We sell field machinery to farm contractors through a dealer catalogue, and they now ask for an aircraft that sprays wet or steep ground where a tractor can't go. Please design a battery-powered crop-spraying drone that we can build in our own works.

1. Volume: 5,000 a year.
2. It lifts 50 kg (50 litres) of spray liquid. Full thrust is at least 1.5 times the loaded weight.
3. Empty mass, with batteries, is at most 46 kg.
4. It runs at 48.1 V nominal, to suit our field chargers. Loaded hover draws at most 14 kW and lasts at least 0.12 hours on one charge.
5. It sprays at least 20 litres a minute in total. The operator can set droplets from 80 to 250 microns during flight. Nothing drips when spraying stops.
6. One person packs it for transport without tools, into a floor area of 2.0 by 0.9 m.
7. The batteries change without tools. The tank also comes off without tools, so that it can be washed or exchanged for another load.
8. It works outdoors in rain, dust and its own spray mist. Whatever the liquid touches withstands water-based crop chemicals. The aircraft is rinsed with a hose after work.
9. Packed and empty, it survives a bump against a wall or tailgate at 0.5 m/s.
10. It holds its height over the crop and detects obstacles at least 50 m ahead.
11. We are a moulding and metalworking shop. We do no composite lay-up, and we can't form beads on pipe ends.

---

The brief allows 46 kg empty and 50 kg of liquid. I size the lift for 100 kg, because empty mass tends to grow.

**How many rotors, and how large**

Six rotors would survive a motor failure better. For the same disc area they would be 975 mm across, and they would add two motors, two controllers and two more folding arms to a tight mass budget. I take four, so losing one rotor loses the aircraft; the buyer has to say whether that may stand. The flight computer fences it in over cleared ground; how much room its fall needs still has to be worked out.

Hover power falls as diameter grows, but the arms must grow too. A 54-inch propeller adds about 126 mm to each arm and makes the packed length about 2.05 m, over the limit. A 42-inch one raises hover power from 14 to 15.7 kW, which would empty the batteries in 7.4 minutes. I choose 47 inches, 1,194 mm, with about 60 mm between neighbouring tips.

A quarter of 100 kg then needs 12.2 N m at 2,430 rpm, or 3.1 kW at the shaft. Full thrust, 440 N a rotor, needs 22 N m at 3,200 rpm. A direct-drive outrunner rated at 14 N m, with 25 N m peak, covers both without gears. Two 6003 bearings carry each shaft.

I cant each motor 4 degrees across its arm. In hover that gives 245 N × sin 4° × 0.89 m = 15 N m of yaw, in the same sense as the motor's own 12 N m reaction. The lift lost is a quarter of one percent.

With no lay-up, the blades are moulded in PPS-GF40. At full speed each pulls with about 7.9 kN on a 10 mm shoulder bolt in double shear: 7,900 / (2 × 78.5) = 50 MPa. The bolt is also the fold pivot, and the pull straightens the blade. The moulded eye is weaker and bears 7,900 / (10 × 15) = 53 MPa: only fatigue and creep tests can show that it lasts.

**Arms that fold but don't rattle**

With fixed arms the aircraft stays over 1.4 m wide even with its blades folded. A hinge halfway along the tube would interrupt the power leads and the spray hose in a slim section. I put the hinge at the root, on an upright 8 mm pin. The arms swing 55 degrees to lie along the nose and the battery bay, and the blades fold back over them.

The tube is 6061-T6, 45 by 2 mm. At the socket's mouth the moment is 440 N × 552 mm = 243 N m on a modulus of 2,780 mm³, or 87 MPa. At the 24 mm lead hole it is 74 N m on about 1,540 mm³, or 48 MPa before local concentration. Root and socket are gravity-cast A356, heat-treated and machined at the hinge.

A hinge with a plain catch would work loose as it wears. Here a forged latch snaps over the socket, then a hand screw in its tooth draws the faces together. The screw's dog sits 2.5 mm deep in the catch and bars the latch from opening.

**A fuselage that resists twisting**

The rotors twist the fuselage when the aircraft yaws. An open frame would be soft, so four lengths of one aluminium extrusion form a rectangle, closed below by a 2 mm plate and above by a die-cast cover. The nose is ASA, as it only shelters the sensors.

**Power and balance**

One battery would weigh over 13 kg on one hand. Two packs of 13 cells, 962 Wh and about 6.7 kg each, work in parallel. Hover at 100 kg takes 290 A and full thrust about 690 A. Together the cells give 400 A steadily and 800 A for 30 seconds.

The packs hang 224 mm behind the rotors' middle, and the centre of 50 litres lies 62 mm ahead: 13.4 × 224 = 3,000 kg mm against 50 × 62 = 3,100. As the tank empties the balance moves aft, and the rear rotors take more of a much smaller load.

Copper busbars feed AWG6 pairs inside the arm tubes. Each controller sits on its arm beside its motor, under a finned die-cast case, so the three motor leads are only 120 mm long.

**Liquid from tank to droplet**

Pressure nozzles tie droplet size to flow. A spinning disc separates them: the pump sets the flow and the disc's speed sets the droplets. At 11.4 litres a minute and 4,100 rpm a 70 mm disc needs 0.19 kg/s × 429 rad/s × (0.035 m)² = 0.1 N m, the motor's rating, and should give about 290 microns. At 16,000 rpm I expect about 70 microns, but the 80 W motor then manages only an eighth of that flow. Each disc hangs under a rear motor on a stalk that folds along the arm.

Diaphragm pumps would put valves and seals in the chemicals. I use two peristaltic pumps, where only the hose and its end fittings are wetted and the rollers shut the hose when they stop. Each moves 9.6 ml a turn, so 11.4 litres takes 1,190 rpm. Through 25 and 52 teeth the motor turns at 2,475 rpm, of its 2,700, and gives 0.6 × 25 / 52 = 0.29 N m, of its 0.3. A check valve at each disc stops the hose from draining.

The tank is rotomoulded HDPE with a 3.5 mm wall, and holds about 53 litres to the brim. It hangs from a moulded frame that also clamps the 30 mm aluminium legs, so tank, pumps and legs stand as one unit when released. Two toggle latches hold it. Full thrust gives 1.74 g, and with some 8 kg of hardware that is 58 × 9.81 × 1.74 = 990 N. The liquid's centre lies 62 mm ahead of the toggles, so the unit also pries on the rear feet, 103 mm behind them: 990 × 165 / 103 = 1,600 N, or 800 N a toggle against a rating of 1,600 N. One plug and two push-in couplings complete the separation.

**Sensors**

A 77 GHz radar rated for 80 m scans 45 degrees either way on a small servo. A terrain radar looks down from the nose, far enough forward that the tank lies 28 degrees off its axis.

**Making and servicing it**

At 5,000 a year, moulds and dies pay for most shaped pieces. Tubes and beams are sawn and drilled in jigs. The spray unit is built first and the fuselage is lowered onto it. The arms follow, then the controllers once their leads are through, then the covers, propellers and batteries. To change a pump hose, three screws part the pump's case from its cover and the rotor lifts out.

**Check against the brief**

The weight saving that point 3 asks for isn't in the model below. It holds up the release, and so do the room for a fall and the buyer's answers on a lost rotor and on droplets at full flow.

1. Volume: the processes suit 5,000 a year; not costed.
2. Payload: met. A tank of just 50 litres would be full to the brim, with no room for foam. The usual 5% more makes 52.5 litres, and this one holds about 53. Thrust is 4 × 440 = 1,760 N against 1,014 N at the estimated weight, 1.74 times where 1.5 is asked: met.
3. Empty mass: missed. My estimate is 51.8 kg plus 1.6 kg of wire, 53.4 kg in all, to be confirmed on the scales. At least 7.4 kg must come off, more than the arms' and motors' castings can spare with walls of about 3 mm; where else to save it has to be worked out.
4. Voltage: 13 × 3.7 = 48.1 V, met. Hover power: missed at that mass, 13.95 kW × (103.4/100)^1.5 = 14.7 kW. Duration: 1,924 Wh / 14.7 kW = 0.13 hours, but only if the packs are drained flat, and the pumps and discs draw on them too: to be tested. At 46 kg empty, hover takes 13.95 kW × (96/100)^1.5 = 13.1 kW and 0.12 hours use 82% of the charge.
5. Flow: 22.8 litres a minute by calculation, against 20, but not yet shown. The estimated torques take 0.29 of the pump motors' 0.3 N m and all of the disc motors' 0.1: they must be measured, and stronger motors fitted if they run higher. Droplets of 80 to 250 microns: missed at full flow. They come only at reduced flow, as the disc motors lack the torque for both. Does the buyer need such drops at full flow? At 16,000 rpm that would take 8 × 80 = 640 W a disc, so heavier motors and leads, and 13.1 + 2 × 0.64 = 14.4 kW with the hover, more than the brief's 14. Sizes and dripping: to be tested.
6. Packed size: 1.81 by 0.76 m of 2.0 by 0.9, met. All folding is by hand and one person's work, but 53 kg is too much for one to lift aboard: a ramp or hoist has to be worked out. Nothing on the arms locks them once they are folded, so two 1.2 m webbing straps, not in the model yet, are to come in the box, and one is buckled by hand round the tubes of each pair.
7. Batteries and tank: met, with spring catches on the packs and the two toggles on the tank unit. The aircraft has to be lifted off the tank unit, though, and that is still about 32 kg with the packs out: work for two people.
8. Weather and chemicals: to be tested. The motors are open, and the battery shells are perforated round potted cells, so the packs come out before hosing.
9. Bump: to be tested. The bumpers stand 27 mm beyond the motors. At the sides the filler caps, which have no guard, strike first.
10. Obstacle range: the radar is rated for 80 m against 50, but it looks through the nose's 2.4 mm skin, and its range there is still to be measured. Height holding: to be tested.
11. Shop limits: met, with moulded blades. The delivery pipes have no bead, so only the clip's grip keeps each hose on. That needs a pull-off test at the pump's highest pressure.

There is also no stop button. The remote control and the battery switches cut the drives. Those switches lie among the propellers, so the remote control needs a guarded key that stops every drive; neither is in the model yet.

design.py (build123d, millimetres) builds the pieces and their assembly, and ends with product, the parts list, where each made piece names the folder of its shop programs. Its other words: bodies: what moves as one, the first standing still; joins: how the copies of a body hold; joints: a tree, each at 0 in the pose drawn; stops: copies that meet at the end of a range; couples: gears, screws, belts and cables; springs: their two ends; cables: drawn only; order: each copy with the way it comes from, and how far; show: about six seconds of the product at work; limbs: a latch, tab or flap that bends as part of its piece; carries: the load of its use; yearly: how many are made in a year; spec: the ratings, loads, sizes and flows of such a product; drives: what moves each axis; tools: tool points with their payload; balances: it walks, flies, swims or balances; harnesses: wires and cables with their ends, holds and runs, cut to length. Part 1 of 5:

FILE: design.py
"""Crop-spraying quadcopter: flight platform, two batteries and a detachable spray module. +x is its right, +y its nose."""
import functools
import itertools
import math

from build123d import *


CUT = Mode.SUBTRACT
DRAFT = 1.0
PITCH = {3: 0.5, 4: 0.7, 5: 0.8, 6: 1.0, 8: 1.25}  # ISO 261 coarse threads
CLEAR = {3: 3.4, 4: 4.5, 5: 5.5, 6: 6.6, 8: 9.0}  # ISO 273 medium clearance holes
CORE = {3: 2.5, 4: 3.3, 5: 4.2, 6: 5.0, 8: 6.8}  # tap drills
PILOT = {2.9: 2.3, 3.5: 2.8, 4.2: 3.3}  # holes for thread-forming screws
PRESS = 0.02  # interference in a reamed or bored metal seat
INSERT_HOLE, CLINCH_HOLE = 4, 4.2  # for M3 heat-set inserts and self-clinching nuts
POINT = 0.3  # height of a drill's point, in diameters
UP, DOWN, RIGHT, LEFT, FORE, AFT = (0, 0, 1), (0, 0, -1), (1, 0, 0), (-1, 0, 0), (0, 1, 0), (0, -1, 0)
BOTH = (1, -1)


def sin(degrees):
    return math.sin(math.radians(degrees))


def cos(degrees):
    return math.cos(math.radians(degrees))


def tan(degrees):
    return math.tan(math.radians(degrees))


# ---------------------------------------------------------------- Features that the pieces share
def rect(u0, u1, v0, v1, radius=0):
    return [(u0, v0, radius), (u1, v0, radius), (u1, v1, radius), (u0, v1, radius)]


def octagon(u0, u1, v0, v1, bevel, radius=0):
    return [(u, v, radius) for u, v in ((u0 + bevel, v0), (u1 - bevel, v0), (u1, v0 + bevel), (u1, v1 - bevel),
                                        (u1 - bevel, v1), (u0 + bevel, v1), (u0, v1 - bevel), (u0, v0 + bevel))]


def mirrored(half):
    """A whole outline from its corners at u > 0."""
    return [*half, *[(-u, *rest) for u, *rest in reversed(half)]]


def grid(u, v):
    return [(a * u, b * v) for a in BOTH for b in BOTH]


def polar(radius, count, start=0):
    return [(radius * cos(start + 360 * k / count), radius * sin(start + 360 * k / count)) for k in range(count)]


def outline(corners, plane=Plane.XY, inset=0):
    """A sketch through corners (u, v, radius), drawn in all round by inset."""
    points = [Vector(c[0], c[1]) for c in corners]
    if sum(a.cross(b).Z for a, b in zip(points, points[1:] + points[:1])) < 0:
        return outline(corners[::-1], plane, inset)
    bends = []
    for k, point in enumerate(points):
        come, go = (point - points[k - 1]).normalized(), (points[(k + 1) % len(points)] - point).normalized()
        turn = math.atan2(come.cross(go).Z, come.dot(go))
        point += Vector(UP).cross(come + go) * inset / (1 + come.dot(go))
        radius = corners[k][2] if len(corners[k]) > 2 else 0
        reach = radius and max(radius - inset * math.copysign(1, turn), 0.5) * math.tan(abs(turn) / 2)
        bends.append((point - come * reach, point + go * reach, come, reach))
    edges = []
    for k, (start, end, come, reach) in enumerate(bends):
        edges.append(Edge.make_line(bends[k - 1][1], start))
        if reach:
            edges.append(Edge.make_tangent_arc(start, come, end))
    return plane * Face(Wire(edges))


def prism(corners, start, end, plane=Plane.XY, mode=Mode.ADD, inset=0):
    extrude(outline(corners, plane.offset(start), inset), end - start, dir=plane.z_dir, mode=mode)


def stack(corners, levels, plane=Plane.XY, mode=Mode.ADD):
    """One outline through levels (height, inset): drafts, chamfers and steps."""
    loft([outline(corners, plane.offset(height), inset) for height, inset in levels], ruled=True, mode=mode)


def pad(corners, start, end, plane=Plane.XY, mode=Mode.ADD, inset=0, draft=DRAFT, edge=0):
    """An extrusion that narrows by its draft from start to end, where it may have a chamfered edge."""
    depth = abs(end - start) - edge
    levels = [(start, inset), (start + math.copysign(depth, end - start), inset + depth * tan(draft))]
    stack(corners, levels + [(end, levels[1][1] + edge)] * bool(edge), plane, mode)


def pocket(corners, start, end, plane=Plane.XY, inset=0, draft=DRAFT, edge=0):
    pad(corners, start, end, plane, CUT, inset, draft, edge)


def boss(places, d, start, end, plane=Plane.XY, mode=Mode.ADD, draft=DRAFT):
    """Round bosses or cored holes, d across at start and narrower by the draft at end."""
    radii = [d / 2, d / 2 - abs(end - start) * tan(draft)][::1 if end > start else -1]
    with Locations(*[plane.location * Pos(u, v, (start + end) / 2) for u, v in places]):
        if draft:
            Cone(*radii, abs(end - start), mode=mode)
        else:
            Cylinder(d / 2, abs(end - start), mode=mode)


def rod(places, d, start, end, plane=Plane.XY, mode=Mode.ADD):
    boss(places, d, start, end, plane, mode, draft=0)


def turned(profile, plane=Plane.XY, mode=Mode.ADD):
    """A profile (radius, height, corner radius) revolved about the plane's normal."""
    section = outline(profile, Plane(plane.origin, plane.x_dir, -plane.y_dir))
    revolve(section, Axis(plane.origin, plane.z_dir), mode=mode)


def hole(at, along, d, depth, **more):
    return dict(at=tuple(at), along=tuple(along), d=d, depth=depth, **more)


def tapped(at, along, size, length):
    return hole(at, along, CORE[size], length + 3 * PITCH[size], tap=size, tap_depth=length)


def reamed(at, along, d, depth):
    return hole(at, along, round(d - 0.2, 1), depth, ream=d)


def drill(holes):
    for h in holes:
        r, thread = h.get("ream", h["d"]) / 2, h.get("tap", 0) / 2
        mouth = [(thread, 0), (thread, h["tap_depth"]), (r, h["tap_depth"])] if thread else [(r, 0)]
        turned([(0, 0), *mouth, (r, h["depth"]), (0, h["depth"] + POINT * 2 * r)], Plane(h["at"], z_dir=h["along"]), CUT)


def tubing(path, d, bore=0):
    with BuildSketch(Plane(path @ 0, z_dir=path % 0)) as section:
        Circle(d / 2)
        if bore:
            Circle(bore / 2, mode=CUT)
    sweep(section.sketch, path)


def barbs(d, start, end):
    """The outside of a hose tail from its root to its tip: two teeth that stand 0.6 proud."""
    return [(d / 2 + rise, start + share * (end - start)) for rise, share in ((0, 0), (0, 0.5), (0.6, 0.5), (0, 0.75), (0.6, 0.75), (-0.2, 1))]


def facing(at, way):
    """The place of a screw, nut or washer at a point, with its own +z along way."""
    return Plane(tuple(at), z_dir=way).location


MIDDLE = [(0, 0)]


# ---------------------------------------------------------------- Arms
# An arm's own frame: x outward along the tube, z up, the origin on the tube's axis under the motor.
MOTOR_X, MOTOR_Y, ARM_Z, ARM_ANGLE = 635, 624, 520, 49
CORNERS = {"front right": (1, 1), "front left": (-1, 1), "rear right": (1, -1), "rear left": (-1, -1)}
ARMS = [Pos(a * MOTOR_X, b * MOTOR_Y, ARM_Z) * Rot(0, 0, b * (90 - a * (90 - ARM_ANGLE))) for a, b in CORNERS.values()]
HANDS = [a * b for a, b in CORNERS.values()]
ROOTS = [arm * Rot(90 - 90 * hand, 0, 0) for arm, hand in zip(ARMS, HANDS)]  # one root, turned over, serves both hands
ACROSS = Plane.XZ  # sketches in x and z; its heights run toward -y
TUBE_D, TUBE_WALL, TUBE_START, TUBE_END = 45, 2, -614, 6
LEAD_X, HOSE_X, LEAD_HOLE = -168, -96, 24  # the leads leave the tube under the controller
SPIGOT_SCREW_X = -603
MOUNT_BOLTS = [(-12, 0), (-52, 0)]


def tube_holes(hose_side):
    return [hole((LEAD_X, 0, TUBE_D / 2), DOWN, LEAD_HOLE, 10),
            *[hole((HOSE_X, hose_side * TUBE_D / 2, 0), (0, -hose_side, 0), LEAD_HOLE, 10)] * abs(hose_side),
            *[hole((x, TUBE_D / 2, z), AFT, CLEAR[5], TUBE_D + 1) for x, z in MOUNT_BOLTS],
            *[hole((SPIGOT_SCREW_X, 0, s * TUBE_D / 2), (0, 0, -s), 4.2, 5) for s in BOTH]]


def make_arm_tube(hose_side=0):
    with BuildPart() as tube:
        rod(MIDDLE, TUBE_D, TUBE_START, TUBE_END, Plane.YZ)
        rod(MIDDLE, TUBE_D - 2 * TUBE_WALL, TUBE_START, TUBE_END, Plane.YZ, CUT)
        drill(tube_holes(hose_side))
    return tube.part


BUNG_X, BUNG_L, BUNG_WEB, LOOM_Z, LOOM_D, BUNG_HOSE_Z = -557, 10, 2.5, -9, 14.6, 9.5  # a bung in each tube


def make_tube_bung():
    """Grips the arm's leads beyond the fold, and lets the hose pass."""
    bore, web, end = TUBE_D - 2 * TUBE_WALL, BUNG_X + BUNG_WEB, BUNG_X + BUNG_L
    with BuildPart() as bung:
        boss(MIDDLE, bore + 0.6, BUNG_X, end, Plane.YZ, draft=0.6)
        with BuildPart(mode=CUT):
            boss(MIDDLE, bore - 4, end, web, Plane.YZ)
            boss([(0, LOOM_Z)], LOOM_D + 5, web, end, Plane.YZ, CUT)
        boss([(0, LOOM_Z)], LOOM_D + 0.2, end, BUNG_X, Plane.YZ, CUT, 0.6)
        boss([(0, BUNG_HOSE_Z)], 14, web, BUNG_X, Plane.YZ, CUT)
    return bung.part


BODY_X, BODY_H, BAR, WEB, BULKHEAD_Y = 150, 104, 10, 4, 100  # fuselage: half width, height, the beams' edge bars and web
BAR_Z = (BODY_H - BAR) / 2
ROOT_HALF, ROOT_WALL, ROOT_FLANGE, COLLAR_HALF, ROOT_DRAFT = 40, 3, 6, 43, 1.2
FLANK = Plane(ARMS[0].inverse() * Plane((BODY_X, 0, ARM_Z), FORE, RIGHT).location)  # the side beam's face, as the root sees it
TIE_Y = BULKHEAD_Y - BAR / 2  # these bolts go on into the bulkhead's end
ROOT_BOLTS = [(y, s * BAR_Z) for y in (20, 122, TIE_Y) for s in BOTH]
ANTENNA_X, FOOT_X, ROOT_PAD = -630, -690, 42
FOLD_X, FOLD_Y, FOLD_RANGE = -585, 54, 55  # the fold pin lies on the socket's inner side
# Full thrust bends the joint with 230 N m: up to 4 kN on the lower lug and 2.7 kN on the latch.
KNUCKLE_D, KNUCKLE_HALF, LUG, FOLD_PIN, BUSH_D, BUSH_FLANGE, FORK_FLOOR = 23, 32, 11.9, 8, 10, 1, 42.3
FORK_HALF, FORK_DEPTH, GUSSET, KNUCKLE_T = KNUCKLE_HALF + BUSH_FLANGE + 0.1, 48, 10.5, 14
LATCH_X, LATCH_Y, LATCH_HALF, LATCH_EARS, LATCH_PIN, LATCH_RANGE = -606, -52, 10, 20, 6, 25
SPRING_X, SPRING_D, SPRING_SEAT, SPRING_LENGTH = -620, 7, 41.5, 15
GUARD_WIRE, GUARD_BEND, GUARD_LEG = 2.5, 5, (-640, 21)
ROOT_BORE = octagon(*[s * (ROOT_HALF - ROOT_WALL) for s in (-1, 1, -1, 1)], 11, 3)
INGATE, INGATE_W, INGATE_H = FLANK.from_local_coords((4, 0)), 3.6, 24  # what the saw leaves of it at the flange's edge
ROOT_HOLES = [*[hole(FLANK.from_local_coords(at), FLANK.z_dir, CLEAR[5], ROOT_FLANGE) for at in ROOT_BOLTS],
              *[tapped((x, 0, s * ROOT_PAD), (0, 0, -s), size, 9) for x, size in ((ANTENNA_X, 8), (FOOT_X, 5)) for s in BOTH],
              hole((SPRING_X, -COLLAR_HALF - 1, 0), FORE, SPRING_D + 0.2, COLLAR_HALF + 1 - SPRING_SEAT),
              reamed((FOLD_X, FOLD_Y, FORK_HALF + LUG), DOWN, FOLD_PIN, 2 * (FORK_HALF + LUG) + 1),
              reamed((LATCH_X, LATCH_Y, LATCH_EARS), DOWN, LATCH_PIN - PRESS, 2 * LATCH_EARS + 1),
              *[hole((GUARD_LEG[0], -ROOT_HALF, s * GUARD_LEG[1]), FORE, GUARD_WIRE + 0.1, 5) for s in BOTH]]


def barrel(half, bevel):
    """An octagon whose sides lean in from the parting at z = 0."""
    side = half - (half - bevel) * tan(ROOT_DRAFT)
    return mirrored([(half - bevel, -half, 4), (side, bevel - half, 4), (half, 0), (side, half - bevel, 4), (half - bevel, half, 4)])


def root_gaps(mode):
    """The forks for knuckle and latch, as cast."""
    pad(rect(FORK_FLOOR + 1, 80, 1 - FORK_HALF, FORK_HALF - 1), FOLD_X + 13, FOLD_X - FORK_DEPTH, Plane.YZ, mode, draft=0.7)
    pad(rect(-80, -COLLAR_HALF, -LATCH_HALF - 0.8, LATCH_HALF + 0.8), FOLD_X + 1, LATCH_X - 30, Plane.YZ, mode, draft=0.7)


def make_arm_root(cast=False):
    with BuildPart() as root:
        prism(barrel(ROOT_HALF, 12), -800, FOLD_X - 4, Plane.YZ)
        stack(barrel(COLLAR_HALF, 13), [(FOLD_X - 20, 3.5), (FOLD_X - 15, 0), (FOLD_X, 0)], Plane.YZ)
        prism([(-39, -3), (-42.5, 0, 1.5), (-39, 3)], -750, -650, Plane.YZ)  # bead along the outer side
        split(bisect_by=FLANK.offset(1))
        with BuildPart():
            edge, lean = BODY_H / 2, ROOT_FLANGE - 1
            prism([(0, -edge), (lean, -edge), (ROOT_FLANGE, 0), (lean, edge), (0, edge)], 0, -150, Plane(FLANK.origin, FLANK.z_dir, -FLANK.x_dir))
            prism([(4, 0), (4.7, -30), (11.1, -37), (11.5, -53), (130, -53), (131, 0), (130, 53), (11.5, 53), (11.1, 37), (4.7, 30)], 0, 10, FLANK, Mode.INTERSECT)
        for s in BOTH:
            boss([(ANTENNA_X, 0), (FOOT_X, 0)], 42, s * (ROOT_HALF - 1), s * ROOT_PAD, draft=20)
            with BuildPart():
                pad([(FOLD_X - 70, 26), (FOLD_X + 1, 26), (FOLD_X + 1, FOLD_Y), (FOLD_X - 6.5, FOLD_Y + 9.3), (FOLD_X - 26, 51, 30), (FOLD_X - 70, 29)], 0, s * (FORK_HALF + GUSSET))
                split(bisect_by=Plane.YZ.offset(FOLD_X), keep=Keep.BOTTOM)
            boss([(FOLD_X, FOLD_Y)], KNUCKLE_D + 0.6, 0, s * (FORK_HALF + LUG))
            boss([(FOLD_X, FOLD_Y)], FOLD_PIN - 0.8, s * (FORK_HALF + LUG), s * (FORK_HALF - 2), mode=CUT, draft=1.5)
            pad([(LATCH_X - 22, -38), (LATCH_X - 6, LATCH_Y - 8.5, 8), (LATCH_X + 8, LATCH_Y - 8.5, 6), (LATCH_X + 20.5, -41), (LATCH_X + 20.5, -38)], 0, s * LATCH_EARS)
        boss([(SPRING_X, 0)], 15, ROOT_HALF - 1, COLLAR_HALF, ACROSS, draft=20)
        for s in BOTH:
            pad(rect(INGATE.X, INGATE.X + INGATE_W, INGATE.Y - INGATE_W, INGATE.Y), 0, s * INGATE_H / 2)
        root_gaps(CUT)
        pocket(rect(ROOT_HALF, 80, 1 - FORK_HALF, FORK_HALF - 1), FOLD_X + 13, FOLD_X, Plane.YZ, draft=0.7)
        pocket(ROOT_BORE, FOLD_X, -800, Plane.YZ, draft=0.55)
        if not cast:
            prism(rect(FORK_FLOOR, 80, -FORK_HALF, FORK_HALF), FOLD_X - FORK_DEPTH, FOLD_X + 13, Plane.YZ, CUT)
            drill(ROOT_HOLES)
    return root.part


SOCKET_FLANGE, SOCKET_END, SLEEVE_D, GLUE_GAP = 10, -552, 52, 0.4
CATCH_X, CATCH_Y, CATCH_CORES, DOG_D, DOG_DEPTH = FOLD_X + SOCKET_FLANGE, -58, [(-48, s * 9) for s in BOTH], 6.2, 2.5
SOCKET_FACE = octagon(-COLLAR_HALF, COLLAR_HALF, -COLLAR_HALF, COLLAR_HALF, 13, 4)
SOCKET_ROOM = [(FOLD_X, 4), (CATCH_X - 4, 4.3), (CATCH_X - 2, 7.5), (CATCH_X + 4.5, 8.4)]
HEEL, HEEL_R = 15, 3  # the heel of each lug meets the root when the arm is folded
LUG_FACE, FLANGE_RIBS = 41.8, (-23, -14, -5, 5, 14, 23)
SOCKET_HOLES = [reamed((FOLD_X, FOLD_Y, KNUCKLE_HALF), DOWN, BUSH_D - PRESS, 2 * KNUCKLE_HALF + 1),
                *[tapped((SPIGOT_SCREW_X, 0, s * SLEEVE_D / 2), (0, 0, -s), 4, 6) for s in BOTH]]  # their screws' tips stand in plain holes of the tube


def make_arm_socket(cast=False):
    heel = 180 + math.degrees(math.asin((FOLD_Y - FORK_FLOOR - HEEL_R) / HEEL)) - FOLD_RANGE
    with BuildPart() as socket:
        with BuildSketch() as lug:
            with Locations((FOLD_X, FOLD_Y)):
                Circle(KNUCKLE_D / 2)
                with Locations(Rot(0, 0, heel) * Pos(HEEL, 0)):
                    Circle(HEEL_R)
            make_hull()
            Polygon((FOLD_X, 8), (SOCKET_END - 5, 8), (SOCKET_END - 7, 28), (CATCH_X + 10, 44), (FOLD_X + 9.3, FOLD_Y + 6.6), (FOLD_X, FOLD_Y), align=None)
        extrude(lug.sketch, KNUCKLE_HALF + 1, both=True)
        with BuildPart(mode=Mode.INTERSECT):
            for s, reach in grid(1, 30):
                pad(rect(8, 70, s * (KNUCKLE_HALF - KNUCKLE_T), s * (KNUCKLE_HALF + 0.5)), FOLD_X, FOLD_X + reach, Plane.YZ)
        if not cast:
            for s in BOTH:
                prism(rect(FOLD_X - 25, FOLD_X + 25, LUG_FACE, 80), s * KNUCKLE_HALF, s * (KNUCKLE_HALF + 2), mode=CUT)
        pad(SOCKET_FACE, FOLD_X, CATCH_X, Plane.YZ, draft=2, edge=1)
        pad(SOCKET_FACE, CATCH_X, CATCH_X + 8, Plane.YZ, inset=4, draft=6, edge=1.5)
        turned([(0, TUBE_START - 2.5), (SLEEVE_D / 2 - 0.6, TUBE_START - 2.5, 1), (SLEEVE_D / 2, FOLD_X), (36, FOLD_X), (36, CATCH_X + 8),
                (27, SOCKET_END - 4, 6), (25.5, SOCKET_END, 1), (0, SOCKET_END)], Plane.YZ)
        stack([(y, z, r) for z, y, r in mirrored([(11, CATCH_Y, 3), (22, -40, 0)])], [(FOLD_X, 0), (CATCH_X, 0.3)], Plane.YZ)
        boss([(LATCH_Y, 0)], DOG_D + 1, CATCH_X, CATCH_X - DOG_DEPTH, Plane.YZ, CUT, 5)
        for u in FLANGE_RIBS:
            for rib in [rect(u - 1.8, u + 1.8, -41.4, 41.4)] + [rect(-41.4, 0, u - 1.8, u + 1.8)] * (abs(u) > LATCH_HALF):
                pad(rib, CATCH_X, CATCH_X + 6, Plane.YZ, draft=5)
        boss(CATCH_CORES, 5, FOLD_X, CATCH_X - 3.5, Plane.YZ, CUT, 2)
        with BuildPart(mode=CUT):  # cored between sleeve and skin, with ribs behind the lugs and the catch
            turned([(SLEEVE_D / 2, FOLD_X), (38, FOLD_X), (35, CATCH_X + 4, 2), (SLEEVE_D / 2 + 1, CATCH_X + 13, 1.2)], Plane.YZ)
            stack(SOCKET_FACE, SOCKET_ROOM, Plane.YZ)
            boss(MIDDLE, SLEEVE_D + 2, CATCH_X + 13, FOLD_X, Plane.YZ, CUT, 2.4)
            for rib in (rect(-2, 2, -40, 40), *[rect(y0, y1, s * z0, s * z1) for y0, y1, z0, z1 in ((6, 42, 18, 26), (-42, -15, 9, 15)) for s in BOTH]):
                pocket(rib, CATCH_X + 14, FOLD_X - 1, Plane.YZ, draft=2)
        if cast:
            turned([(0, TUBE_START - 3), (20.1, TUBE_START - 3), (20.2, TUBE_START + 0.4), (21.3, TUBE_START + 0.4), (22.2, SOCKET_END), (0, SOCKET_END)], Plane.YZ, CUT)
        else:
            bore = (TUBE_D + GLUE_GAP) / 2
            turned([(0, TUBE_START - 3), (20.1, TUBE_START - 3), (20.2, TUBE_START), (bore, TUBE_START), (bore, SOCKET_END - 0.5),
                    (bore + 0.5, SOCKET_END), (0, SOCKET_END)], Plane.YZ, CUT)
            drill(SOCKET_HOLES)
    return socket.part


# The latch about its pin: the tooth snaps behind the socket's catch, the heel rests on the collar, a thumb presses the tail.
# The screw in the tooth draws the joint shut with 3.3 kN at 3 N m and takes up wear; its dog, sunk in the catch, bars the latch from opening.
LATCH_TAIL, TOOTH_X, TOOTH_T, LOCK_SCREW_L, LOCK_TURNS = 30, CATCH_X - LATCH_X + 1, 11, 18, 3
TAIL_Y = (-ROOT_HALF - LATCH_Y - LATCH_TAIL * sin(LATCH_RANGE)) / cos(LATCH_RANGE)
LATCH = [(-LATCH_TAIL, TAIL_Y), (-LATCH_TAIL - 2, TAIL_Y - 6, 2), (-4, -8.5, 12), (16, -16, 12), (TOOTH_X + TOOTH_T, -16, 8),
         (TOOTH_X + TOOTH_T, 7, 2), (TOOTH_X, 7, 2), (TOOTH_X, -7, 3), (19, -7, 3), (17.5, -COLLAR_HALF - LATCH_Y, 1.5),
         (12.5, -COLLAR_HALF - LATCH_Y, 1.5), (10, 2, 2), (3, 7, 5), (-5, 7, 5), (-10, TAIL_Y, 3)]
LATCH_HOLES = [reamed((0, 0, LATCH_HALF), DOWN, LATCH_PIN + 0.1, 2 * LATCH_HALF + 1), tapped((TOOTH_X + TOOTH_T, 0, 0), LEFT, 8, TOOTH_T + 2.5),
               hole((SPRING_X - LATCH_X, 0, 0), AFT, SPRING_D + 0.2, SPRING_SEAT + SPRING_LENGTH + LATCH_Y)]
GUARD_PATH = [(GUARD_LEG[0] + x, y, s * (GUARD_LEG[1] - z)) for s in BOTH for x, y, z in ((0, -37, 0), (0, -64, 0), (19, -64, 8))[::s]]


def make_arm_latch(forged=False):
    with BuildPart() as latch:
        for s in BOTH:
            pad(LATCH, 0, s * LATCH_HALF, draft=4)
        drill([] if forged else LATCH_HOLES)
    return latch.part


def make_lock_screw():
    """The origin is the tip of its dog."""
    with BuildPart() as screw:
        turned([(0, 0), (DOG_D / 2, 0), (DOG_D / 2, 3), (4, 3.9), (4, LOCK_SCREW_L), (12.5, LOCK_SCREW_L), (12.5, LOCK_SCREW_L + 10, 2), (0, LOCK_SCREW_L + 10)])
        rod(polar(14.5, 6), 9, LOCK_SCREW_L, LOCK_SCREW_L + 10, mode=CUT)
    return screw.part


def make_latch_guard():
    """A wire bow round the latch's tail."""
    with BuildPart() as guard:
        with BuildLine():
            path = FilletPolyline(*GUARD_PATH, radius=GUARD_BEND)
        tubing(path, GUARD_WIRE)
    return guard.part


SPRING_WIRE, SPRING_FREE, SPRING_COILS = 0.7, 20, 7


def make_latch_spring():
    return ring(SPRING_D - 2 * SPRING_WIRE, SPRING_D, SPRING_LENGTH)


MOUNT_HALF, MOUNT_WALL, MOUNT_FRONT, MOUNT_BACK, MOUNT_TOP, MOUNT_PANEL, MOUNT_LUG = 30, 2.5, 46, -70, 60, 1.2, 4
MOUNT = [(MOUNT_FRONT, -47, 4), (MOUNT_FRONT, MOUNT_TOP, 3), (-46, MOUNT_TOP, 6), (MOUNT_BACK, 28, 5), (MOUNT_BACK, -27, 4), (21, -27, 2), (30, -47, 8)]
STALK_X, STALK_Y, STALK_Z = -21, 40, -72  # the stalk's pivot
SEAT_BOLTS, MOUNT_LUGS = [(25, 47), (-25, 47)], [(STALK_X + s * 33, -34) for s in BOTH]
BUMPER_SCREWS = [(y, 9 + z) for y, z in grid(21, 24)]
MOUNT_RIBS, SEAT_HALF, PINCH = (0, -32), 41, 0.4  # each half stops short of the middle, so that the bolts squeeze the tube


def mount_holes(side):
    return [tapped((MOUNT_FRONT, y, z), LEFT, 3, 7.5) for y, z in BUMPER_SCREWS if y * side > 0]


def make_mount_half(side, cast=False):
    out, floor = -side * MOUNT_HALF, -side * (MOUNT_HALF - MOUNT_WALL)
    with BuildPart() as half:
        pad(MOUNT, 0, out, ACROSS, edge=1)
        pad(rect(-62, 18, -9, 13, 3), out, out - side * MOUNT_PANEL, ACROSS, draft=30)
        for x, z in MOUNT_LUGS:
            pad([(x - 6, -26), (x - 5, z - 5, 4), (x + 5, z - 5, 4), (x + 6, -26)], 0, -side * MOUNT_LUG, ACROSS, draft=2)
        with BuildPart(mode=CUT):
            pad(MOUNT, 0, floor, ACROSS, inset=MOUNT_WALL - 0.3, draft=1.8, edge=0.8)
            for x in MOUNT_RIBS:
                pocket(rect(x - 2, x + 2, -30, 21), floor - side, side, ACROSS, draft=1.8)
            for _, z in BUMPER_SCREWS[:2]:
                pocket(rect(MOUNT_FRONT - 6, MOUNT_FRONT, z - 4, z + 4), floor - side, side, ACROSS, draft=1.8)
            boss(MOUNT_BOLTS, 12, floor - side, -side * (TUBE_D / 2 - 0.5), ACROSS, CUT, 3)
        rod(MIDDLE, TUBE_D, MOUNT_BACK - 1, TUBE_END, Plane.YZ, CUT)
        pocket(rect(-SEAT_HALF - 1.2, SEAT_HALF + 1.2, 50, 70), 0, floor, ACROSS, draft=1.8)  # the motor seat stands in this gap
        pocket(rect(-75, -50, 27, 44), 0, -side * 12, ACROSS, draft=3)  # way for the motor leads
        boss(SEAT_BOLTS, CLEAR[8] + 0.3, floor, out, ACROSS, CUT, 3)
        boss(MOUNT_BOLTS, CLEAR[5] + 1.1, -side * (TUBE_D / 2 - 1), out - side * MOUNT_PANEL, ACROSS, CUT, 3)
        boss(MOUNT_LUGS, CLEAR[4] + 0.4, -side * MOUNT_LUG, 0, ACROSS, CUT, 3)
        prism(MOUNT, -PINCH, PINCH, ACROSS, CUT, -20)
        drill([] if cast else mount_holes(side))
    return half.part


BUMPER, BUMPER_RIM, BUMPER_FLOOR = octagon(-36, 36, -48, 66, 14, 14), 7, 3
BUMPER_SCOOP = [(100, 70), (99, 54, 6), (88, 45, 12), (84, -22, 14), (94, -37, 6), (92, -52), (120, -52), (120, 70)]
BUMPER_HUMP, HUMP_CREST, HUMP_END, HUMP_SLOPE, BUMPER_EDGE = rect(-15, 15, -31, 51, 4), rect(-11.5, 11.5, -16, 36, 3), 86, 7, 3


def bumper_hump(start, wall=0, mode=Mode.ADD):
    levels = ((BUMPER_HUMP, start, 0), (BUMPER_HUMP, HUMP_END - HUMP_SLOPE - wall, 1), (HUMP_CREST, HUMP_END - wall, 0))
    loft([outline(corners, Plane.YZ.offset(x), inset + wall) for corners, x, inset in levels], ruled=True, mode=mode)


def make_bumper():
    with BuildPart() as bumper:
        pad(BUMPER, MOUNT_FRONT, 102, Plane.YZ)
        prism(BUMPER_SCOOP, -50, 50, ACROSS, CUT)
        pocket(BUMPER, 102, MOUNT_FRONT + BUMPER_FLOOR, Plane.YZ, inset=BUMPER_RIM)
        fillet([edge for edge in creases(bumper.part) if edge.center().X > HUMP_END - HUMP_SLOPE], BUMPER_EDGE)
        bumper_hump(MOUNT_FRONT + BUMPER_FLOOR)
        bumper_hump(MOUNT_FRONT, BUMPER_FLOOR, CUT)
        rod(BUMPER_SCREWS, CLEAR[3], MOUNT_FRONT, MOUNT_FRONT + BUMPER_FLOOR, Plane.YZ, CUT)
    return bumper.part


# ---------------------------------------------------------------- Speed controllers
ESC_BACK, ESC_FRONT, ESC_HALF, ESC_FLOOR, ESC_TOP, ESC_WALL = -226, -74, 32, 25, 59, 2.2
ESC = rect(ESC_BACK, ESC_FRONT, -ESC_HALF, ESC_HALF, 6)
SEAL_T, SEAL_GAP = 1, 0.8  # flat rubber gaskets, and what is left of them when squeezed
ESC_RIM, ESC_GASKET_WINDOW = ESC_FLOOR + SEAL_GAP, rect(ESC_BACK + 2.3, ESC_FRONT - 2.3, 2.3 - ESC_HALF, ESC_HALF - 2.3, 3.7)
FIN_PITCH, FINS, FIN_H, FIN_X = 5, 23, 6, -140
LAMP, LAMP_X = rect(ESC_BACK + 3, ESC_BACK + 23, -26, 26, 4), -211
ESC_BOARD_X, ESC_BOARD_Z, ESC_BOARD = -150, 54, (140, 54)
ESC_BOARD_HOLES = grid(45, 22.5)
ESC_POSTS = [(ESC_BOARD_X + x, y) for x, y in ESC_BOARD_HOLES]
ESC_SCREWS, ESC_SCREW_Z = (-118, -189), 30
STRAP_X, STRAP_HALF, STRAP_WALL, STRAP_EAR, STRAP_GAP = -200, 17, 3, 5, 0.1
STRAP_SCREWS = [(STRAP_X, s * 29.5) for s in BOTH]
PHASE_WAY, PHASE_WAY_TOP, PHASE_Z, PHASE_D, LEAD_SEAL_FACE = rect(ESC_FRONT - 8, ESC_FRONT + 5, -11, 11), 46, 35.5, 15.6, ESC_FRONT + 2
CASE_HOLES = [*[hole((x, s * ESC_HALF, ESC_SCREW_Z), (0, -s, 0), 4, 4) for x in ESC_SCREWS for s in BOTH],
              *[tapped((x, y, ESC_BOARD_Z), UP, 3, 7) for x, y in ESC_POSTS]]
TRAY_HOLES = [hole((x, s * (ESC_HALF - 2), ESC_SCREW_Z), (0, -s, 0), PILOT[3.5], 8) for x in ESC_SCREWS for s in BOTH]


def make_controller_case(cast=False):
    with BuildPart() as case:
        pad(ESC, ESC_RIM, ESC_TOP, edge=2)
        with BuildSketch(Plane((FIN_X, 0, ESC_TOP))):
            with GridLocations(FIN_PITCH, 1, FINS, 1):
                Rectangle(2.2, 56)
        extrude(amount=FIN_H, taper=3)
        for x, y in ESC_POSTS:
            pad(rect(x - FIN_PITCH, x + FIN_PITCH, y - 3.5, y + 3.5), ESC_TOP, ESC_TOP + FIN_H, draft=3)
        pocket(ESC, ESC_FLOOR, ESC_TOP - 2.5, inset=ESC_WALL, draft=1.5, edge=1)
        boss(ESC_POSTS, 7, ESC_TOP - 2, ESC_BOARD_Z, draft=5)
        pocket(PHASE_WAY, ESC_FLOOR, PHASE_WAY_TOP, draft=3)
        boss([(LAMP_X, 0)], 10, ESC_BOARD_Z, ESC_TOP, mode=CUT, draft=3)
        drill([] if cast else CASE_HOLES)
    return case.part


def make_lamp_lens():
    with BuildPart() as lens:
        pad(LAMP, ESC_TOP, ESC_TOP + FIN_H, draft=5, edge=1.5)
        pocket(LAMP, ESC_TOP, ESC_TOP + FIN_H - 2, inset=2.5, draft=5)
    return lens.part


def make_controller_tray(cast=False):
    crown = TUBE_D / 2
    with BuildPart() as tray:
        pad(ESC, crown, 12, draft=3)
        pocket(ESC, 12, crown, inset=2.8)
        pad(rect(STRAP_X - STRAP_HALF, STRAP_X + STRAP_HALF, -26, 26, 2), crown, STRAP_GAP)
        pocket(rect(STRAP_X - STRAP_HALF, STRAP_X + STRAP_HALF, -26, 26, 2), STRAP_GAP, crown, inset=2.6)
        boss(STRAP_SCREWS, 9.4, crown, STRAP_GAP)
        rod(MIDDLE, TUBE_D - 0.02, ESC_BACK - 1, ESC_FRONT + 1, Plane.YZ, CUT)
        pad(ESC, crown, ESC_FLOOR)
        pad(ESC, ESC_FLOOR, 35, inset=ESC_WALL + 0.1, draft=1.5)
        with BuildPart(mode=CUT):
            pad(ESC, 35, ESC_FLOOR, inset=ESC_WALL + 2.4)
            pad(PHASE_WAY, 36, ESC_FLOOR, draft=3)
            for x in ESC_SCREWS:
                for s in BOTH:
                    pocket(rect(x - 4, x + 4, s * 23.5, s * ESC_HALF), ESC_FLOOR, 36)
        boss([(LEAD_X, 0)], LEAD_HOLE - 0.3, crown, 17)  # keys the tray to the tube; the silicone that seals the leads in it isn't drawn
        boss([(LEAD_X, 0)], LEAD_HOLE - 3, 17, ESC_FLOOR, mode=CUT)
        boss(STRAP_SCREWS, PILOT[4.2], STRAP_GAP, crown, mode=CUT, draft=0.5)
        drill([] if cast else TRAY_HOLES)
    return tray.part


def make_controller_gasket():
    return gasket(ESC, SEAL_T, ESC_GASKET_WINDOW)


def make_lead_seal():
    """Fills the case's window round the sleeved motor leads."""
    window = mirrored([(11.55, ESC_FLOOR), (10.45, PHASE_WAY_TOP + 0.5)])
    with BuildPart() as seal:
        pad(window, ESC_FRONT + 0.2, ESC_FRONT - 5.5, Plane.YZ)
        prism(rect(-13.5, 13.5, ESC_FLOOR, PHASE_WAY_TOP + 2.5, 1), ESC_FRONT + 0.2, LEAD_SEAL_FACE, Plane.YZ)
        boss([(0, PHASE_Z)], PHASE_D + 0.2, ESC_FRONT - 6, LEAD_SEAL_FACE, Plane.YZ, CUT, 0.7)
    return seal.part


def make_tube_plug():
    with BuildPart() as plug:
        r = TUBE_D / 2 - TUBE_WALL
        ribs = [(r + rise, z + step) for z in (-2, -5, -8) for rise, step in ((-0.5, 0.5), (0.3, 0.5), (-0.5, -0.5))]
        turned([(0, 0), (r - 0.5, 0), *ribs, (r - 0.5, -10), (r - 2, -10), (r - 2, -1.5), (0, -1.5)], Plane.YZ.offset(TUBE_END))
    return plug.part


def make_controller_strap():
    with BuildPart() as strap:
        rod(MIDDLE, TUBE_D + 2 * STRAP_WALL, STRAP_X - 20, STRAP_X + 20, Plane.YZ)
        pad(rect(STRAP_X - STRAP_HALF, STRAP_X + STRAP_HALF, -40, 40), -STRAP_GAP, -30, mode=Mode.INTERSECT)
        pad(octagon(STRAP_X - 14, STRAP_X + 14, -35, 35, 8, 3), -STRAP_GAP, -STRAP_EAR, draft=2)
        rod(MIDDLE, TUBE_D, STRAP_X - 20, STRAP_X + 20, Plane.YZ, CUT)
        boss(STRAP_SCREWS, 4.7, -STRAP_EAR, 0, mode=CUT)
    return strap.part


BOARD_T, ESC_BOARD_T, BOARD_HOLE, WIRE_HOLE = 1.6, 2, 3.2, 5.5
PACK_VOLTS, ROTOR_AMPS, PHASE_AMPS, PEAK_AMPS = 48.1, 73, 82, 168  # in loaded hover, and a phase at 25 N m
LEAD_PITCH, PHASE_PAD_X, BULLET_DEPTH = 9, -100, 12
ESC_FACE = ESC_BOARD_Z - ESC_BOARD_T
POWER_PINS, PHASE_PINS = [(LEAD_X, s * LEAD_PITCH / 2) for s in (-1, 1)], [(PHASE_PAD_X, k * LEAD_PITCH) for k in (-1, 0, 1)]
PHASE_BULLETS = [(y, PHASE_Z + z) for y, z in polar(4.8, 3, 90)]


def bare_board(size, screws, *holes, thickness=BOARD_T):
    return plate(rect(-size[0] / 2, size[0] / 2, -size[1] / 2, size[1] / 2), thickness, [(screws, BOARD_HOLE), *holes])


def make_controller_board():
    pins = [(x - ESC_BOARD_X, y) for x, y in POWER_PINS + PHASE_PINS]
    return bare_board(ESC_BOARD, ESC_BOARD_HOLES, (pins, WIRE_HOLE), thickness=ESC_BOARD_T)


def make_power_socket():
    with BuildPart() as socket:
        prism(rect(LEAD_X - 4.4, LEAD_X + 4.4, -LEAD_PITCH, LEAD_PITCH, 4), ESC_FACE - BULLET_DEPTH, ESC_FACE)
        rod(POWER_PINS, WIRE_HOLE - 0.1, ESC_FACE, ESC_BOARD_Z + 0.5)
        rod(POWER_PINS, 6, ESC_FACE - BULLET_DEPTH, ESC_FACE - 1, mode=CUT)
    return socket.part


def make_motor_socket():
    back, mouth = (PHASE_PAD_X - s * BULLET_DEPTH / 2 for s in BOTH)
    with BuildPart() as socket:
        prism(mirrored([(9.5, PHASE_Z - 7.5, 4), (13, ESC_FACE)]), back, mouth, Plane.YZ)
        rod(PHASE_PINS, WIRE_HOLE - 0.1, ESC_FACE, ESC_BOARD_Z + 0.5)
        rod(PHASE_BULLETS, 6, back + 1, mouth, Plane.YZ, CUT)
    return socket.part


# ---------------------------------------------------------------- Motors
# A motor's own frame stands on its seat
CANT, SEAT_Z, SEAT_TOP, SEAT_LEG, SEAT_FOOT = 4, 66, 6, 9, 39
CANTED = Plane(Pos(0, 0, SEAT_Z) * Rot(-CANT, 0, 0))
MOTORS = [arm * Pos(0, 0, SEAT_Z) * Rot(-CANT * hand, 0, 0) for arm, hand in zip(ARMS, HANDS)]
MOTOR_SCREWS, PHASE_X = grid(22, 11.5), -30.5
SEAT_W = MOUNT_HALF - MOUNT_WALL
SEAT = [(y, z + (y * -tan(CANT) if z > SEAT_FOOT else 0), r) for y, z, r in mirrored(
    [(SEAT_W - SEAT_LEG, SEAT_Z - SEAT_TOP / cos(CANT), 0.5), (SEAT_W - SEAT_LEG, SEAT_FOOT, 1), (SEAT_W, SEAT_FOOT, 1), (SEAT_W, SEAT_Z, 1)])]
SEAT_HOLES = [*[hole(CANTED.from_local_coords(at), -CANTED.z_dir, d, SEAT_TOP + 1)
                for places, d in ((MOTOR_SCREWS, CLEAR[6]), (MIDDLE, 28), ([(PHASE_X, 0), (-PHASE_X, 0)], 18)) for at in places],
              *[tapped((x, s * SEAT_W, z), (0, -s, 0), 8, SEAT_LEG + 2.5) for x, z in SEAT_BOLTS for s in BOTH]]
BELL_R, STATOR_R, STATOR_BORE, STATOR_Z, STATOR_H, AIR_GAP = 73, 68, 50, 19, 27, 0.5
SHAFT_D, BEARING_D, BEARING_W, BEARING_SPAN = 17, 35, 10, 44  # ball bearings 6003
HUB_TOP, CARRIER_TOP, BASE_RIM, BASE_LIP, LIP_R = 48, 44, 9, 15, 15
YOKE_R, YOKE_TOP, SPIGOT_Z, BELL_TOP, PROP_Z, POST_D = 71, 52, 47, 58.5, 68, 14
HUB_SCREWS = grid(20.8, 15)  # their heads stop the folded blades
BASE_HOLES = [tapped((x, y, 0), UP, 6, 17) for x, y in MOTOR_SCREWS]
BELL_HOLES = [tapped((x, y, PROP_Z), DOWN, 5, 14) for x, y in HUB_SCREWS]
STOCK = 0.4  # left on a casting's faces for turning


def make_motor_seat():
    with BuildPart() as seat:
        prism(SEAT, -SEAT_HALF, SEAT_HALF, Plane.YZ)
        drill(SEAT_HOLES)
    return seat.part


def make_motor_base(cast=False):
    r, stock = (BEARING_D - PRESS) / 2, STOCK * cast
    mouth = [(r - stock, 0)] if cast else [(r, 0.5), (r + 0.5, 0)]
    crest = [(STATOR_BORE + stock, CARRIER_TOP)] if cast else [(STATOR_BORE, CARRIER_TOP - 0.5), (STATOR_BORE - 0.5, CARRIER_TOP)]
    with BuildPart() as base:
        turned([(41, 0), (BELL_R - 2, BASE_RIM - 2), (BELL_R + stock, BASE_RIM + stock), (BELL_R + stock / 2, BASE_LIP),
                (BELL_R - 2.4, BASE_LIP), (BELL_R - 3, 9.6, 1),
                (STATOR_BORE + 2.4, 5.5, 1), (STATOR_BORE + 2, STATOR_Z + stock), (STATOR_BORE + 2.2 * stock, STATOR_Z + stock), *crest,
                (STATOR_BORE - 2.5, CARRIER_TOP), (STATOR_BORE - 3.5, 3.8, 1), (41, 3), (22.5, 3, 1), (21.3, HUB_TOP, 1), (LIP_R - 0.2, HUB_TOP),
                (LIP_R, BEARING_SPAN - stock), (r - 3 * stock, BEARING_SPAN - stock), *mouth])
        boss(MOTOR_SCREWS, 12, 3, 14, draft=2)
        for k in range(6):
            pad(rect(20.5, STATOR_BORE - 1.5, -1.6, 1.6), 2, 12 if k % 3 else 28, Plane.XY.rotated((0, 0, 90 + 60 * k)), draft=1.5)
        boss(polar(61, 18), 10, 12, 0, mode=CUT, draft=3)
        boss([(PHASE_X - 1, 0), (1 - PHASE_X, 0)], 17.2, 5, 0, mode=CUT, draft=3)
        if cast:
            boss(MOTOR_SCREWS, 4.6, 14, 0, mode=CUT, draft=2)
        drill([] if cast else BASE_HOLES)
    return base.part


def make_motor_bell(cast=False):
    stock = STOCK * cast
    spigot = [(YOKE_R + stock, SPIGOT_Z)] if cast else [(YOKE_R - 0.5, SPIGOT_Z), (YOKE_R, SPIGOT_Z + 0.5)]
    with BuildPart() as bell:
        turned([(POST_D / 2 - stock, YOKE_TOP), (12, YOKE_TOP), (12.5, PROP_Z - 4, 1), (29, PROP_Z - 4, 1), (30, BELL_TOP - 3, 2),
                (YOKE_R - 3.5, BELL_TOP - 3, 1.5), (YOKE_R - 2.8, SPIGOT_Z), *spigot, (YOKE_R + 1.5 * stock, YOKE_TOP - stock),
                (BELL_R + stock, YOKE_TOP - stock), (BELL_R + stock / 2, BELL_TOP - 2 - stock / 2), (BELL_R - 2, BELL_TOP),
                (33, BELL_TOP, 1), (32, PROP_Z, 1), (POST_D / 2 - 2.5 * stock, PROP_Z)])
        boss(HUB_SCREWS, 10, PROP_Z - 3, PROP_Z - 11, draft=3)
        for k in range(10):
            pocket([(36.5, -6.5, 2), (63, -15, 3), (63, 15, 3), (36.5, 6.5, 2)], BELL_TOP - 4, BELL_TOP + 1, Plane.XY.rotated((0, 0, 36 * k)), draft=5)
        if cast:
            boss(HUB_SCREWS, 3.8, PROP_Z - 11, PROP_Z, mode=CUT, draft=2)
        drill([] if cast else BELL_HOLES)
    return bell.part


PLATE_T, SHIM_T, BLADE_ROOT = 4, 1, 15
BLADE_GAP = BLADE_ROOT + 2 * SHIM_T
TOP_PLATE_Z = PROP_Z + PLATE_T + BLADE_GAP
SHAFT_START, SHAFT_END, COLLAR_D = 0.5, TOP_PLATE_Z - 0.5, 22  # short of both stacks, so that the end screws clamp them
SHAFT_HOLES = [tapped((0, 0, SHAFT_START), UP, 8, 16), tapped((0, 0, SHAFT_END), DOWN, 8, 16)]
JOURNAL_R = (SHAFT_D + 0.01) / 2  # k6
JOURNAL = [(JOURNAL_R - 0.5, SHAFT_START), (JOURNAL_R, SHAFT_START + 0.5), (JOURNAL_R, BEARING_SPAN), (COLLAR_D / 2, BEARING_SPAN)]
POST = [(COLLAR_D / 2, YOKE_TOP), (POST_D / 2 + 0.01, YOKE_TOP), (POST_D / 2 + 0.01, SHAFT_END - 0.5), (POST_D / 2 - 0.5, SHAFT_END)]


def make_motor_shaft():
    with BuildPart() as shaft:
        turned([(0, SHAFT_START), *JOURNAL, *POST, (0, SHAFT_END)])
        drill(SHAFT_HOLES)
    return shaft.part


def ring(bore, d, length):
    with BuildPart() as part:
        rod(MIDDLE, d, 0, length)
        if bore:
            rod(MIDDLE, bore, 0, length, mode=CUT)
    return part.part


OUTER_SPACER, INNER_SPACER = (30, 34, BEARING_SPAN - 2 * BEARING_W), (18, 22, BEARING_SPAN - 2 * BEARING_W)
HUB_SPACER = (15, 18, BLADE_GAP)


def make_outer_spacer():
    return ring(*OUTER_SPACER)


def make_inner_spacer():
    return ring(*INNER_SPACER)


def make_hub_spacer():
    return ring(*HUB_SPACER)

def make_stator():
    """36 wound teeth, and the bridge from which the three leads hang."""
    with BuildPart() as stator:
        turned(rect(STATOR_BORE + 0.03, STATOR_BORE + 4, STATOR_Z, STATOR_Z + STATOR_H))
        with Locations((0, 0, STATOR_Z + STATOR_H / 2)):
            with PolarLocations(STATOR_R - 8.5, 36):
                Box(12, 8.4, STATOR_H + 7)
            with PolarLocations(STATOR_R - 1.4, 36):
                Box(2.5, 9.5, STATOR_H)
        prism(rect(-STATOR_R + 6, PHASE_X + 7, -10, 10, 2), STATOR_Z + STATOR_H, STATOR_Z + STATOR_H + 6)
    return stator.part


def make_magnet_ring():
    """A steel yoke with 42 magnets."""
    with BuildPart() as yoke:
        turned(rect(YOKE_R + 0.03, BELL_R, STATOR_Z - 2.5, YOKE_TOP))
        with Locations((0, 0, STATOR_Z + STATOR_H / 2)), PolarLocations(STATOR_R + AIR_GAP + 1.5, 42):
            Box(3, 8.5, STATOR_H)
    return yoke.part


# ---------------------------------------------------------------- Propellers
PROP_R, PIVOT_R, PIVOT_D, BLADE_EDGE, BLADE_FOLD = 597, 46, 10, 0.9, 90  # 47 x 18 inch
# A quarter of 100 kg takes 2430 rpm and 12.2 N m; 440 N take 3200 rpm and 22 N m, and pull on each blade with 7.9 kN.
CONE = 2.4  # at this rise the pull balances the lift, and the neck isn't bent
BLADE = [(68, 41.6, 0, 14.8), (86, 42, 2, 11.8), (106, 52, 10, 8), (128, 70, 18, 6.2), (180, 104, 21, 6.3), (230, 108, 17.5, 6), (300, 98, 13.5, 5.4),
         (380, 84, 11, 4.7), (460, 68, 9, 3.8), (530, 54, 8, 3), (575, 40, 7, 2.5), (PROP_R, 18, 7, 2)]  # radius, chord, pitch angle, thickness
NECK_EDGES = (14.2, 6, 2.2, 1.1)  # the shank's full section thins into the foil without a step
FOIL = [(0, 0), (0.04, 0.42), (0.14, 0.82), (0.32, 1), (0.55, 0.82), (0.8, 0.42), (1, 0)]  # place along the chord, share of the thickness
SHANK_HALF, SHANK_WEB, SHANK_RIM, EYE_D = 21, 3.6, 5, 18
FLUTES, FLUTE_W = (-12.2, 0, 12.2), 8.3  # shank and neck are cored between four ribs
SHANK = [(-SHANK_HALF, -SHANK_HALF, 20.5), (23, -SHANK_HALF), (23, SHANK_HALF), (-SHANK_HALF, SHANK_HALF, 20.5)]
CLAMP_PLATE = mirrored([(27, -24, 12), (PIVOT_R + 15, -12, 10), (PIVOT_R + 15, 12, 10), (27, 24, 12)])
PIVOTS = [(s * PIVOT_R, 0) for s in BOTH]
LOWER_PLATE_HOLES = [(MIDDLE, POST_D + 0.2), (PIVOTS, PIVOT_D + 0.2), (HUB_SCREWS, CLEAR[5])]
UPPER_PLATE_HOLES = [(MIDDLE, CLEAR[8]), (PIVOTS, PIVOT_D + 0.2)]
TOP_PLATE = mirrored([(24, -10, 12), (PIVOT_R - 4, -16, 12), (PIVOT_R + 15, -13, 12), (PIVOT_R + 15, 13, 12), (PIVOT_R - 4, 16, 12), (24, 10, 12)])  # waisted for the hub screws
ROTOR_ANGLES = (-25, 114, 66, 144)  # of each hub against its arm
ROTORS = [motor * Rot(0, 0, angle) for motor, angle in zip(MOTORS, ROTOR_ANGLES)]
BLADES = [rotor * Rot(0, 0, turn) * Pos(PIVOT_R, 0, PROP_Z + PLATE_T + BLADE_GAP / 2) for rotor in ROTORS for turn in (0, 180)]


def chord_point(row, share, hand, rise=0):
    radius, chord, angle, _ = row
    ahead = (0.5 - 0.12 * min(angle / 7, 1) - share) * chord
    return Vector(radius - PIVOT_R, hand * ahead * cos(angle), ahead * sin(angle) + (radius - BLADE[0][0]) * tan(CONE) + rise)


def flute(y, side, radius, chord, angle, thickness):
    """A section of one flute; the last lies clear of the skin."""
    web = SHANK_WEB if radius < BLADE[3][0] else thickness + 3
    floor = y * tan(angle) + max(radius - BLADE[0][0], 0) * tan(CONE) + angle / 12 + side * web / 2
    corners = [(y + s * (FLUTE_W / 2 + rise * tan(2)), floor + s * FLUTE_W / 2 * tan(angle) + side * rise) for s in BOTH for rise in (0, 10)[::s]]
    return outline(corners, Plane.YZ.offset(radius - PIVOT_R))


def make_blade(hand):
    """hand 1 turns anticlockwise, seen from above."""
    with BuildPart() as blade:
        sections = []
        for row, edge in itertools.zip_longest(BLADE, NECK_EDGES, fillvalue=BLADE_EDGE):
            crown, lean = 0.5 + 0.3 * min(row[2] / 7, 1), 0.06 * edge / row[1]
            with BuildLine() as foil:
                for way, part in ((1, crown), (-1, 1 - crown)):
                    skin = [chord_point(row, lean + s * (1 - 2 * lean), 1, way * (edge / 2 + t * part * (row[3] - edge))) for s, t in FOIL]
                    Spline(skin)
                    for s in (0, 1):
                        Line(skin[-s], chord_point(row, s, 1))
            sections.append(Face(foil.wire()))
        for s in BOTH:
            pad(SHANK, 0, s * BLADE_ROOT / 2, draft=2, edge=0.6)
        loft(sections)
        for s in BOTH:
            with BuildPart(mode=CUT):
                pad(rect(SHANK_RIM - SHANK_HALF, 1, SHANK_RIM - SHANK_HALF, SHANK_HALF - SHANK_RIM), s * BLADE_ROOT, s * SHANK_WEB / 2, inset=-1, draft=2)
                boss(MIDDLE, 2 * (SHANK_HALF - SHANK_RIM) + 1, s * BLADE_ROOT, 0, mode=Mode.INTERSECT, draft=2)
                for y in FLUTES:
                    loft([flute(y, s, *row) for row in ((PIVOT_R, 0, 0, 0), *BLADE[:4])], ruled=True)
                boss(MIDDLE, EYE_D, 0, s * 2 * BLADE_ROOT, mode=CUT, draft=2)
        rod(MIDDLE, PIVOT_D + 0.2, -BLADE_ROOT, BLADE_ROOT, mode=CUT)
        if hand < 0:
            mirror(about=ACROSS, mode=Mode.REPLACE)
    return blade.part


def plate(corners, thickness, holes):
    with BuildPart() as part:
        prism(corners, 0, thickness)
        for places, d in holes:
            rod(places, d, 0, thickness, mode=CUT)
    return part.part


def gasket(corners, thickness, window, holes=()):
    with BuildPart() as part:
        prism(corners, 0, thickness)
        prism(window, 0, thickness, mode=CUT)
        for places, d in holes:
            rod(places, d, 0, thickness, mode=CUT)
    return part.part


def make_lower_clamp_plate():
    return plate(CLAMP_PLATE, PLATE_T, LOWER_PLATE_HOLES)


def make_upper_clamp_plate():
    return plate(TOP_PLATE, PLATE_T, UPPER_PLATE_HOLES)


# ---------------------------------------------------------------- Stalks and atomizers
# A stalk's own frame: the origin on its pivot's axis, z up along the stalk, -y toward the bracket.
STALK_LEAN, STALK_SWING = 20, 85  # outward from plumb at work; to each stop from plumb
BRACKETS = [arm * Pos(STALK_X, 0, STALK_Z) * Rot(0, 0, 90 - 90 * side) for arm, side in zip(ARMS[2:], BOTH)]
STALKS = [bracket * Pos(0, STALK_Y, 0) * Rot(0, -side * STALK_LEAN, 0) for bracket, side in zip(BRACKETS, BOTH)]
BRACKET_BACK, BRACKET_FACE, FRICTION_T, FRICTION_D, STOP_HALF, STOP_RIB = -14, 9, 1, 30, 25, 5.5
STOP_LUG = [(r * sin(k * STOP_HALF), -r * cos(k * STOP_HALF)) for r, k in ((17.5, -1), (23, -1), (23, 0), (23, 1), (17.5, 1), (17.5, 0))]
BRACKET = mirrored([(25, -27, 24), (28, 24, 6), (26, -27 - STALK_Z, 1)])
BRACKET_EARS = [(x - STALK_X, z - STALK_Z) for x, z in MOUNT_LUGS]
STALK_HUB, STALK_END = BRACKET_FACE + FRICTION_T - STALK_Y, -212
STALK = [(STALK_END, 23, -23, 23), (-192, 23, -23, 23), (-188, 22.3, -22.3, 22.3), (-165, 20.5, -22, 21), (-125, 17.5, -21.5, 19.5),
         (0, 16, -20.5, 18), (10, 14, -19, 13), (16, 9.5, -15.5, 6), (19, 3, -9, -2)]  # z, half thickness, from y, to y
STALK_BORE = [(STALK_END, 20.4, -20.4, 20.4), (-188, 20, -20, 20), (-165, 18, -19.5, 18.5), (-125, 15, -19, 17), (0, 13.5, -17.7, 15.5),
              (9, 11.7, -16.5, 10.7), (14, 7.6, -13.5, 4.2), (16.5, 2.5, -8.3, -2.7)]
STALK_VENTS = [(y, -136 - 9 * k) for k in range(5) for y in (-7, 0, 7)[k % 2::2]]
HEAD_FLOOR, HEAD_SCREW_Z, FEED_Y, CUP_FLOOR = -236, -197, 31, -245
HEAD_FLANGE = mirrored([(24.5, -24.5, 23.5), (24.5, 12, 20), (7, FEED_Y + 8, 6)])
SPINNER_SCREWS, SPINNER_TOP, SPINDLE_D, SPINDLE_FLAT = [(9.5, 0), (-9.5, 0)], -169, 5, 2
# 0.1 N m throws the full 11.4 litres a minute at 4100 rpm, in drops of about 290 microns; 16000 rpm gives about 70 at an eighth of that flow.
DISC_R, DISC_Z, DISC_T, DISC_RIBS, RIB_H = 35, -262, 2.2, 24, 2.3
HEAD_SCREWS, CUP_SCREWS, CUP_RIM, STALK_INSERT_D = (24, -24, 156, 204), [(26.5, 6), (-26.5, 6), (0, -27)], HEAD_FLOOR - SEAL_GAP, 8.2
HEAD_SEATS = [Plane((0, 0, HEAD_SCREW_Z), UP, (cos(angle), sin(angle), 0)) for angle in HEAD_SCREWS]
CUP_GASKET_HOLES, SPINNER_GASKET_HOLES = [(MIDDLE, 28), ([(0, FEED_Y)], 8)], [(MIDDLE, 8), (SPINNER_SCREWS, 3.2)]
SPINNER_GASKET = rect(-15, 15, -15, 15, 14.5)
STALK_HOLES = [hole((0, 19, -4), AFT, 10, 8), *[hole(seat.offset(23.2).origin, -seat.z_dir, 3.2, 4) for seat in HEAD_SEATS]]
VALVE_SEAT, VALVE_THREAD = 14, {"d": 10, "pitch": 1}
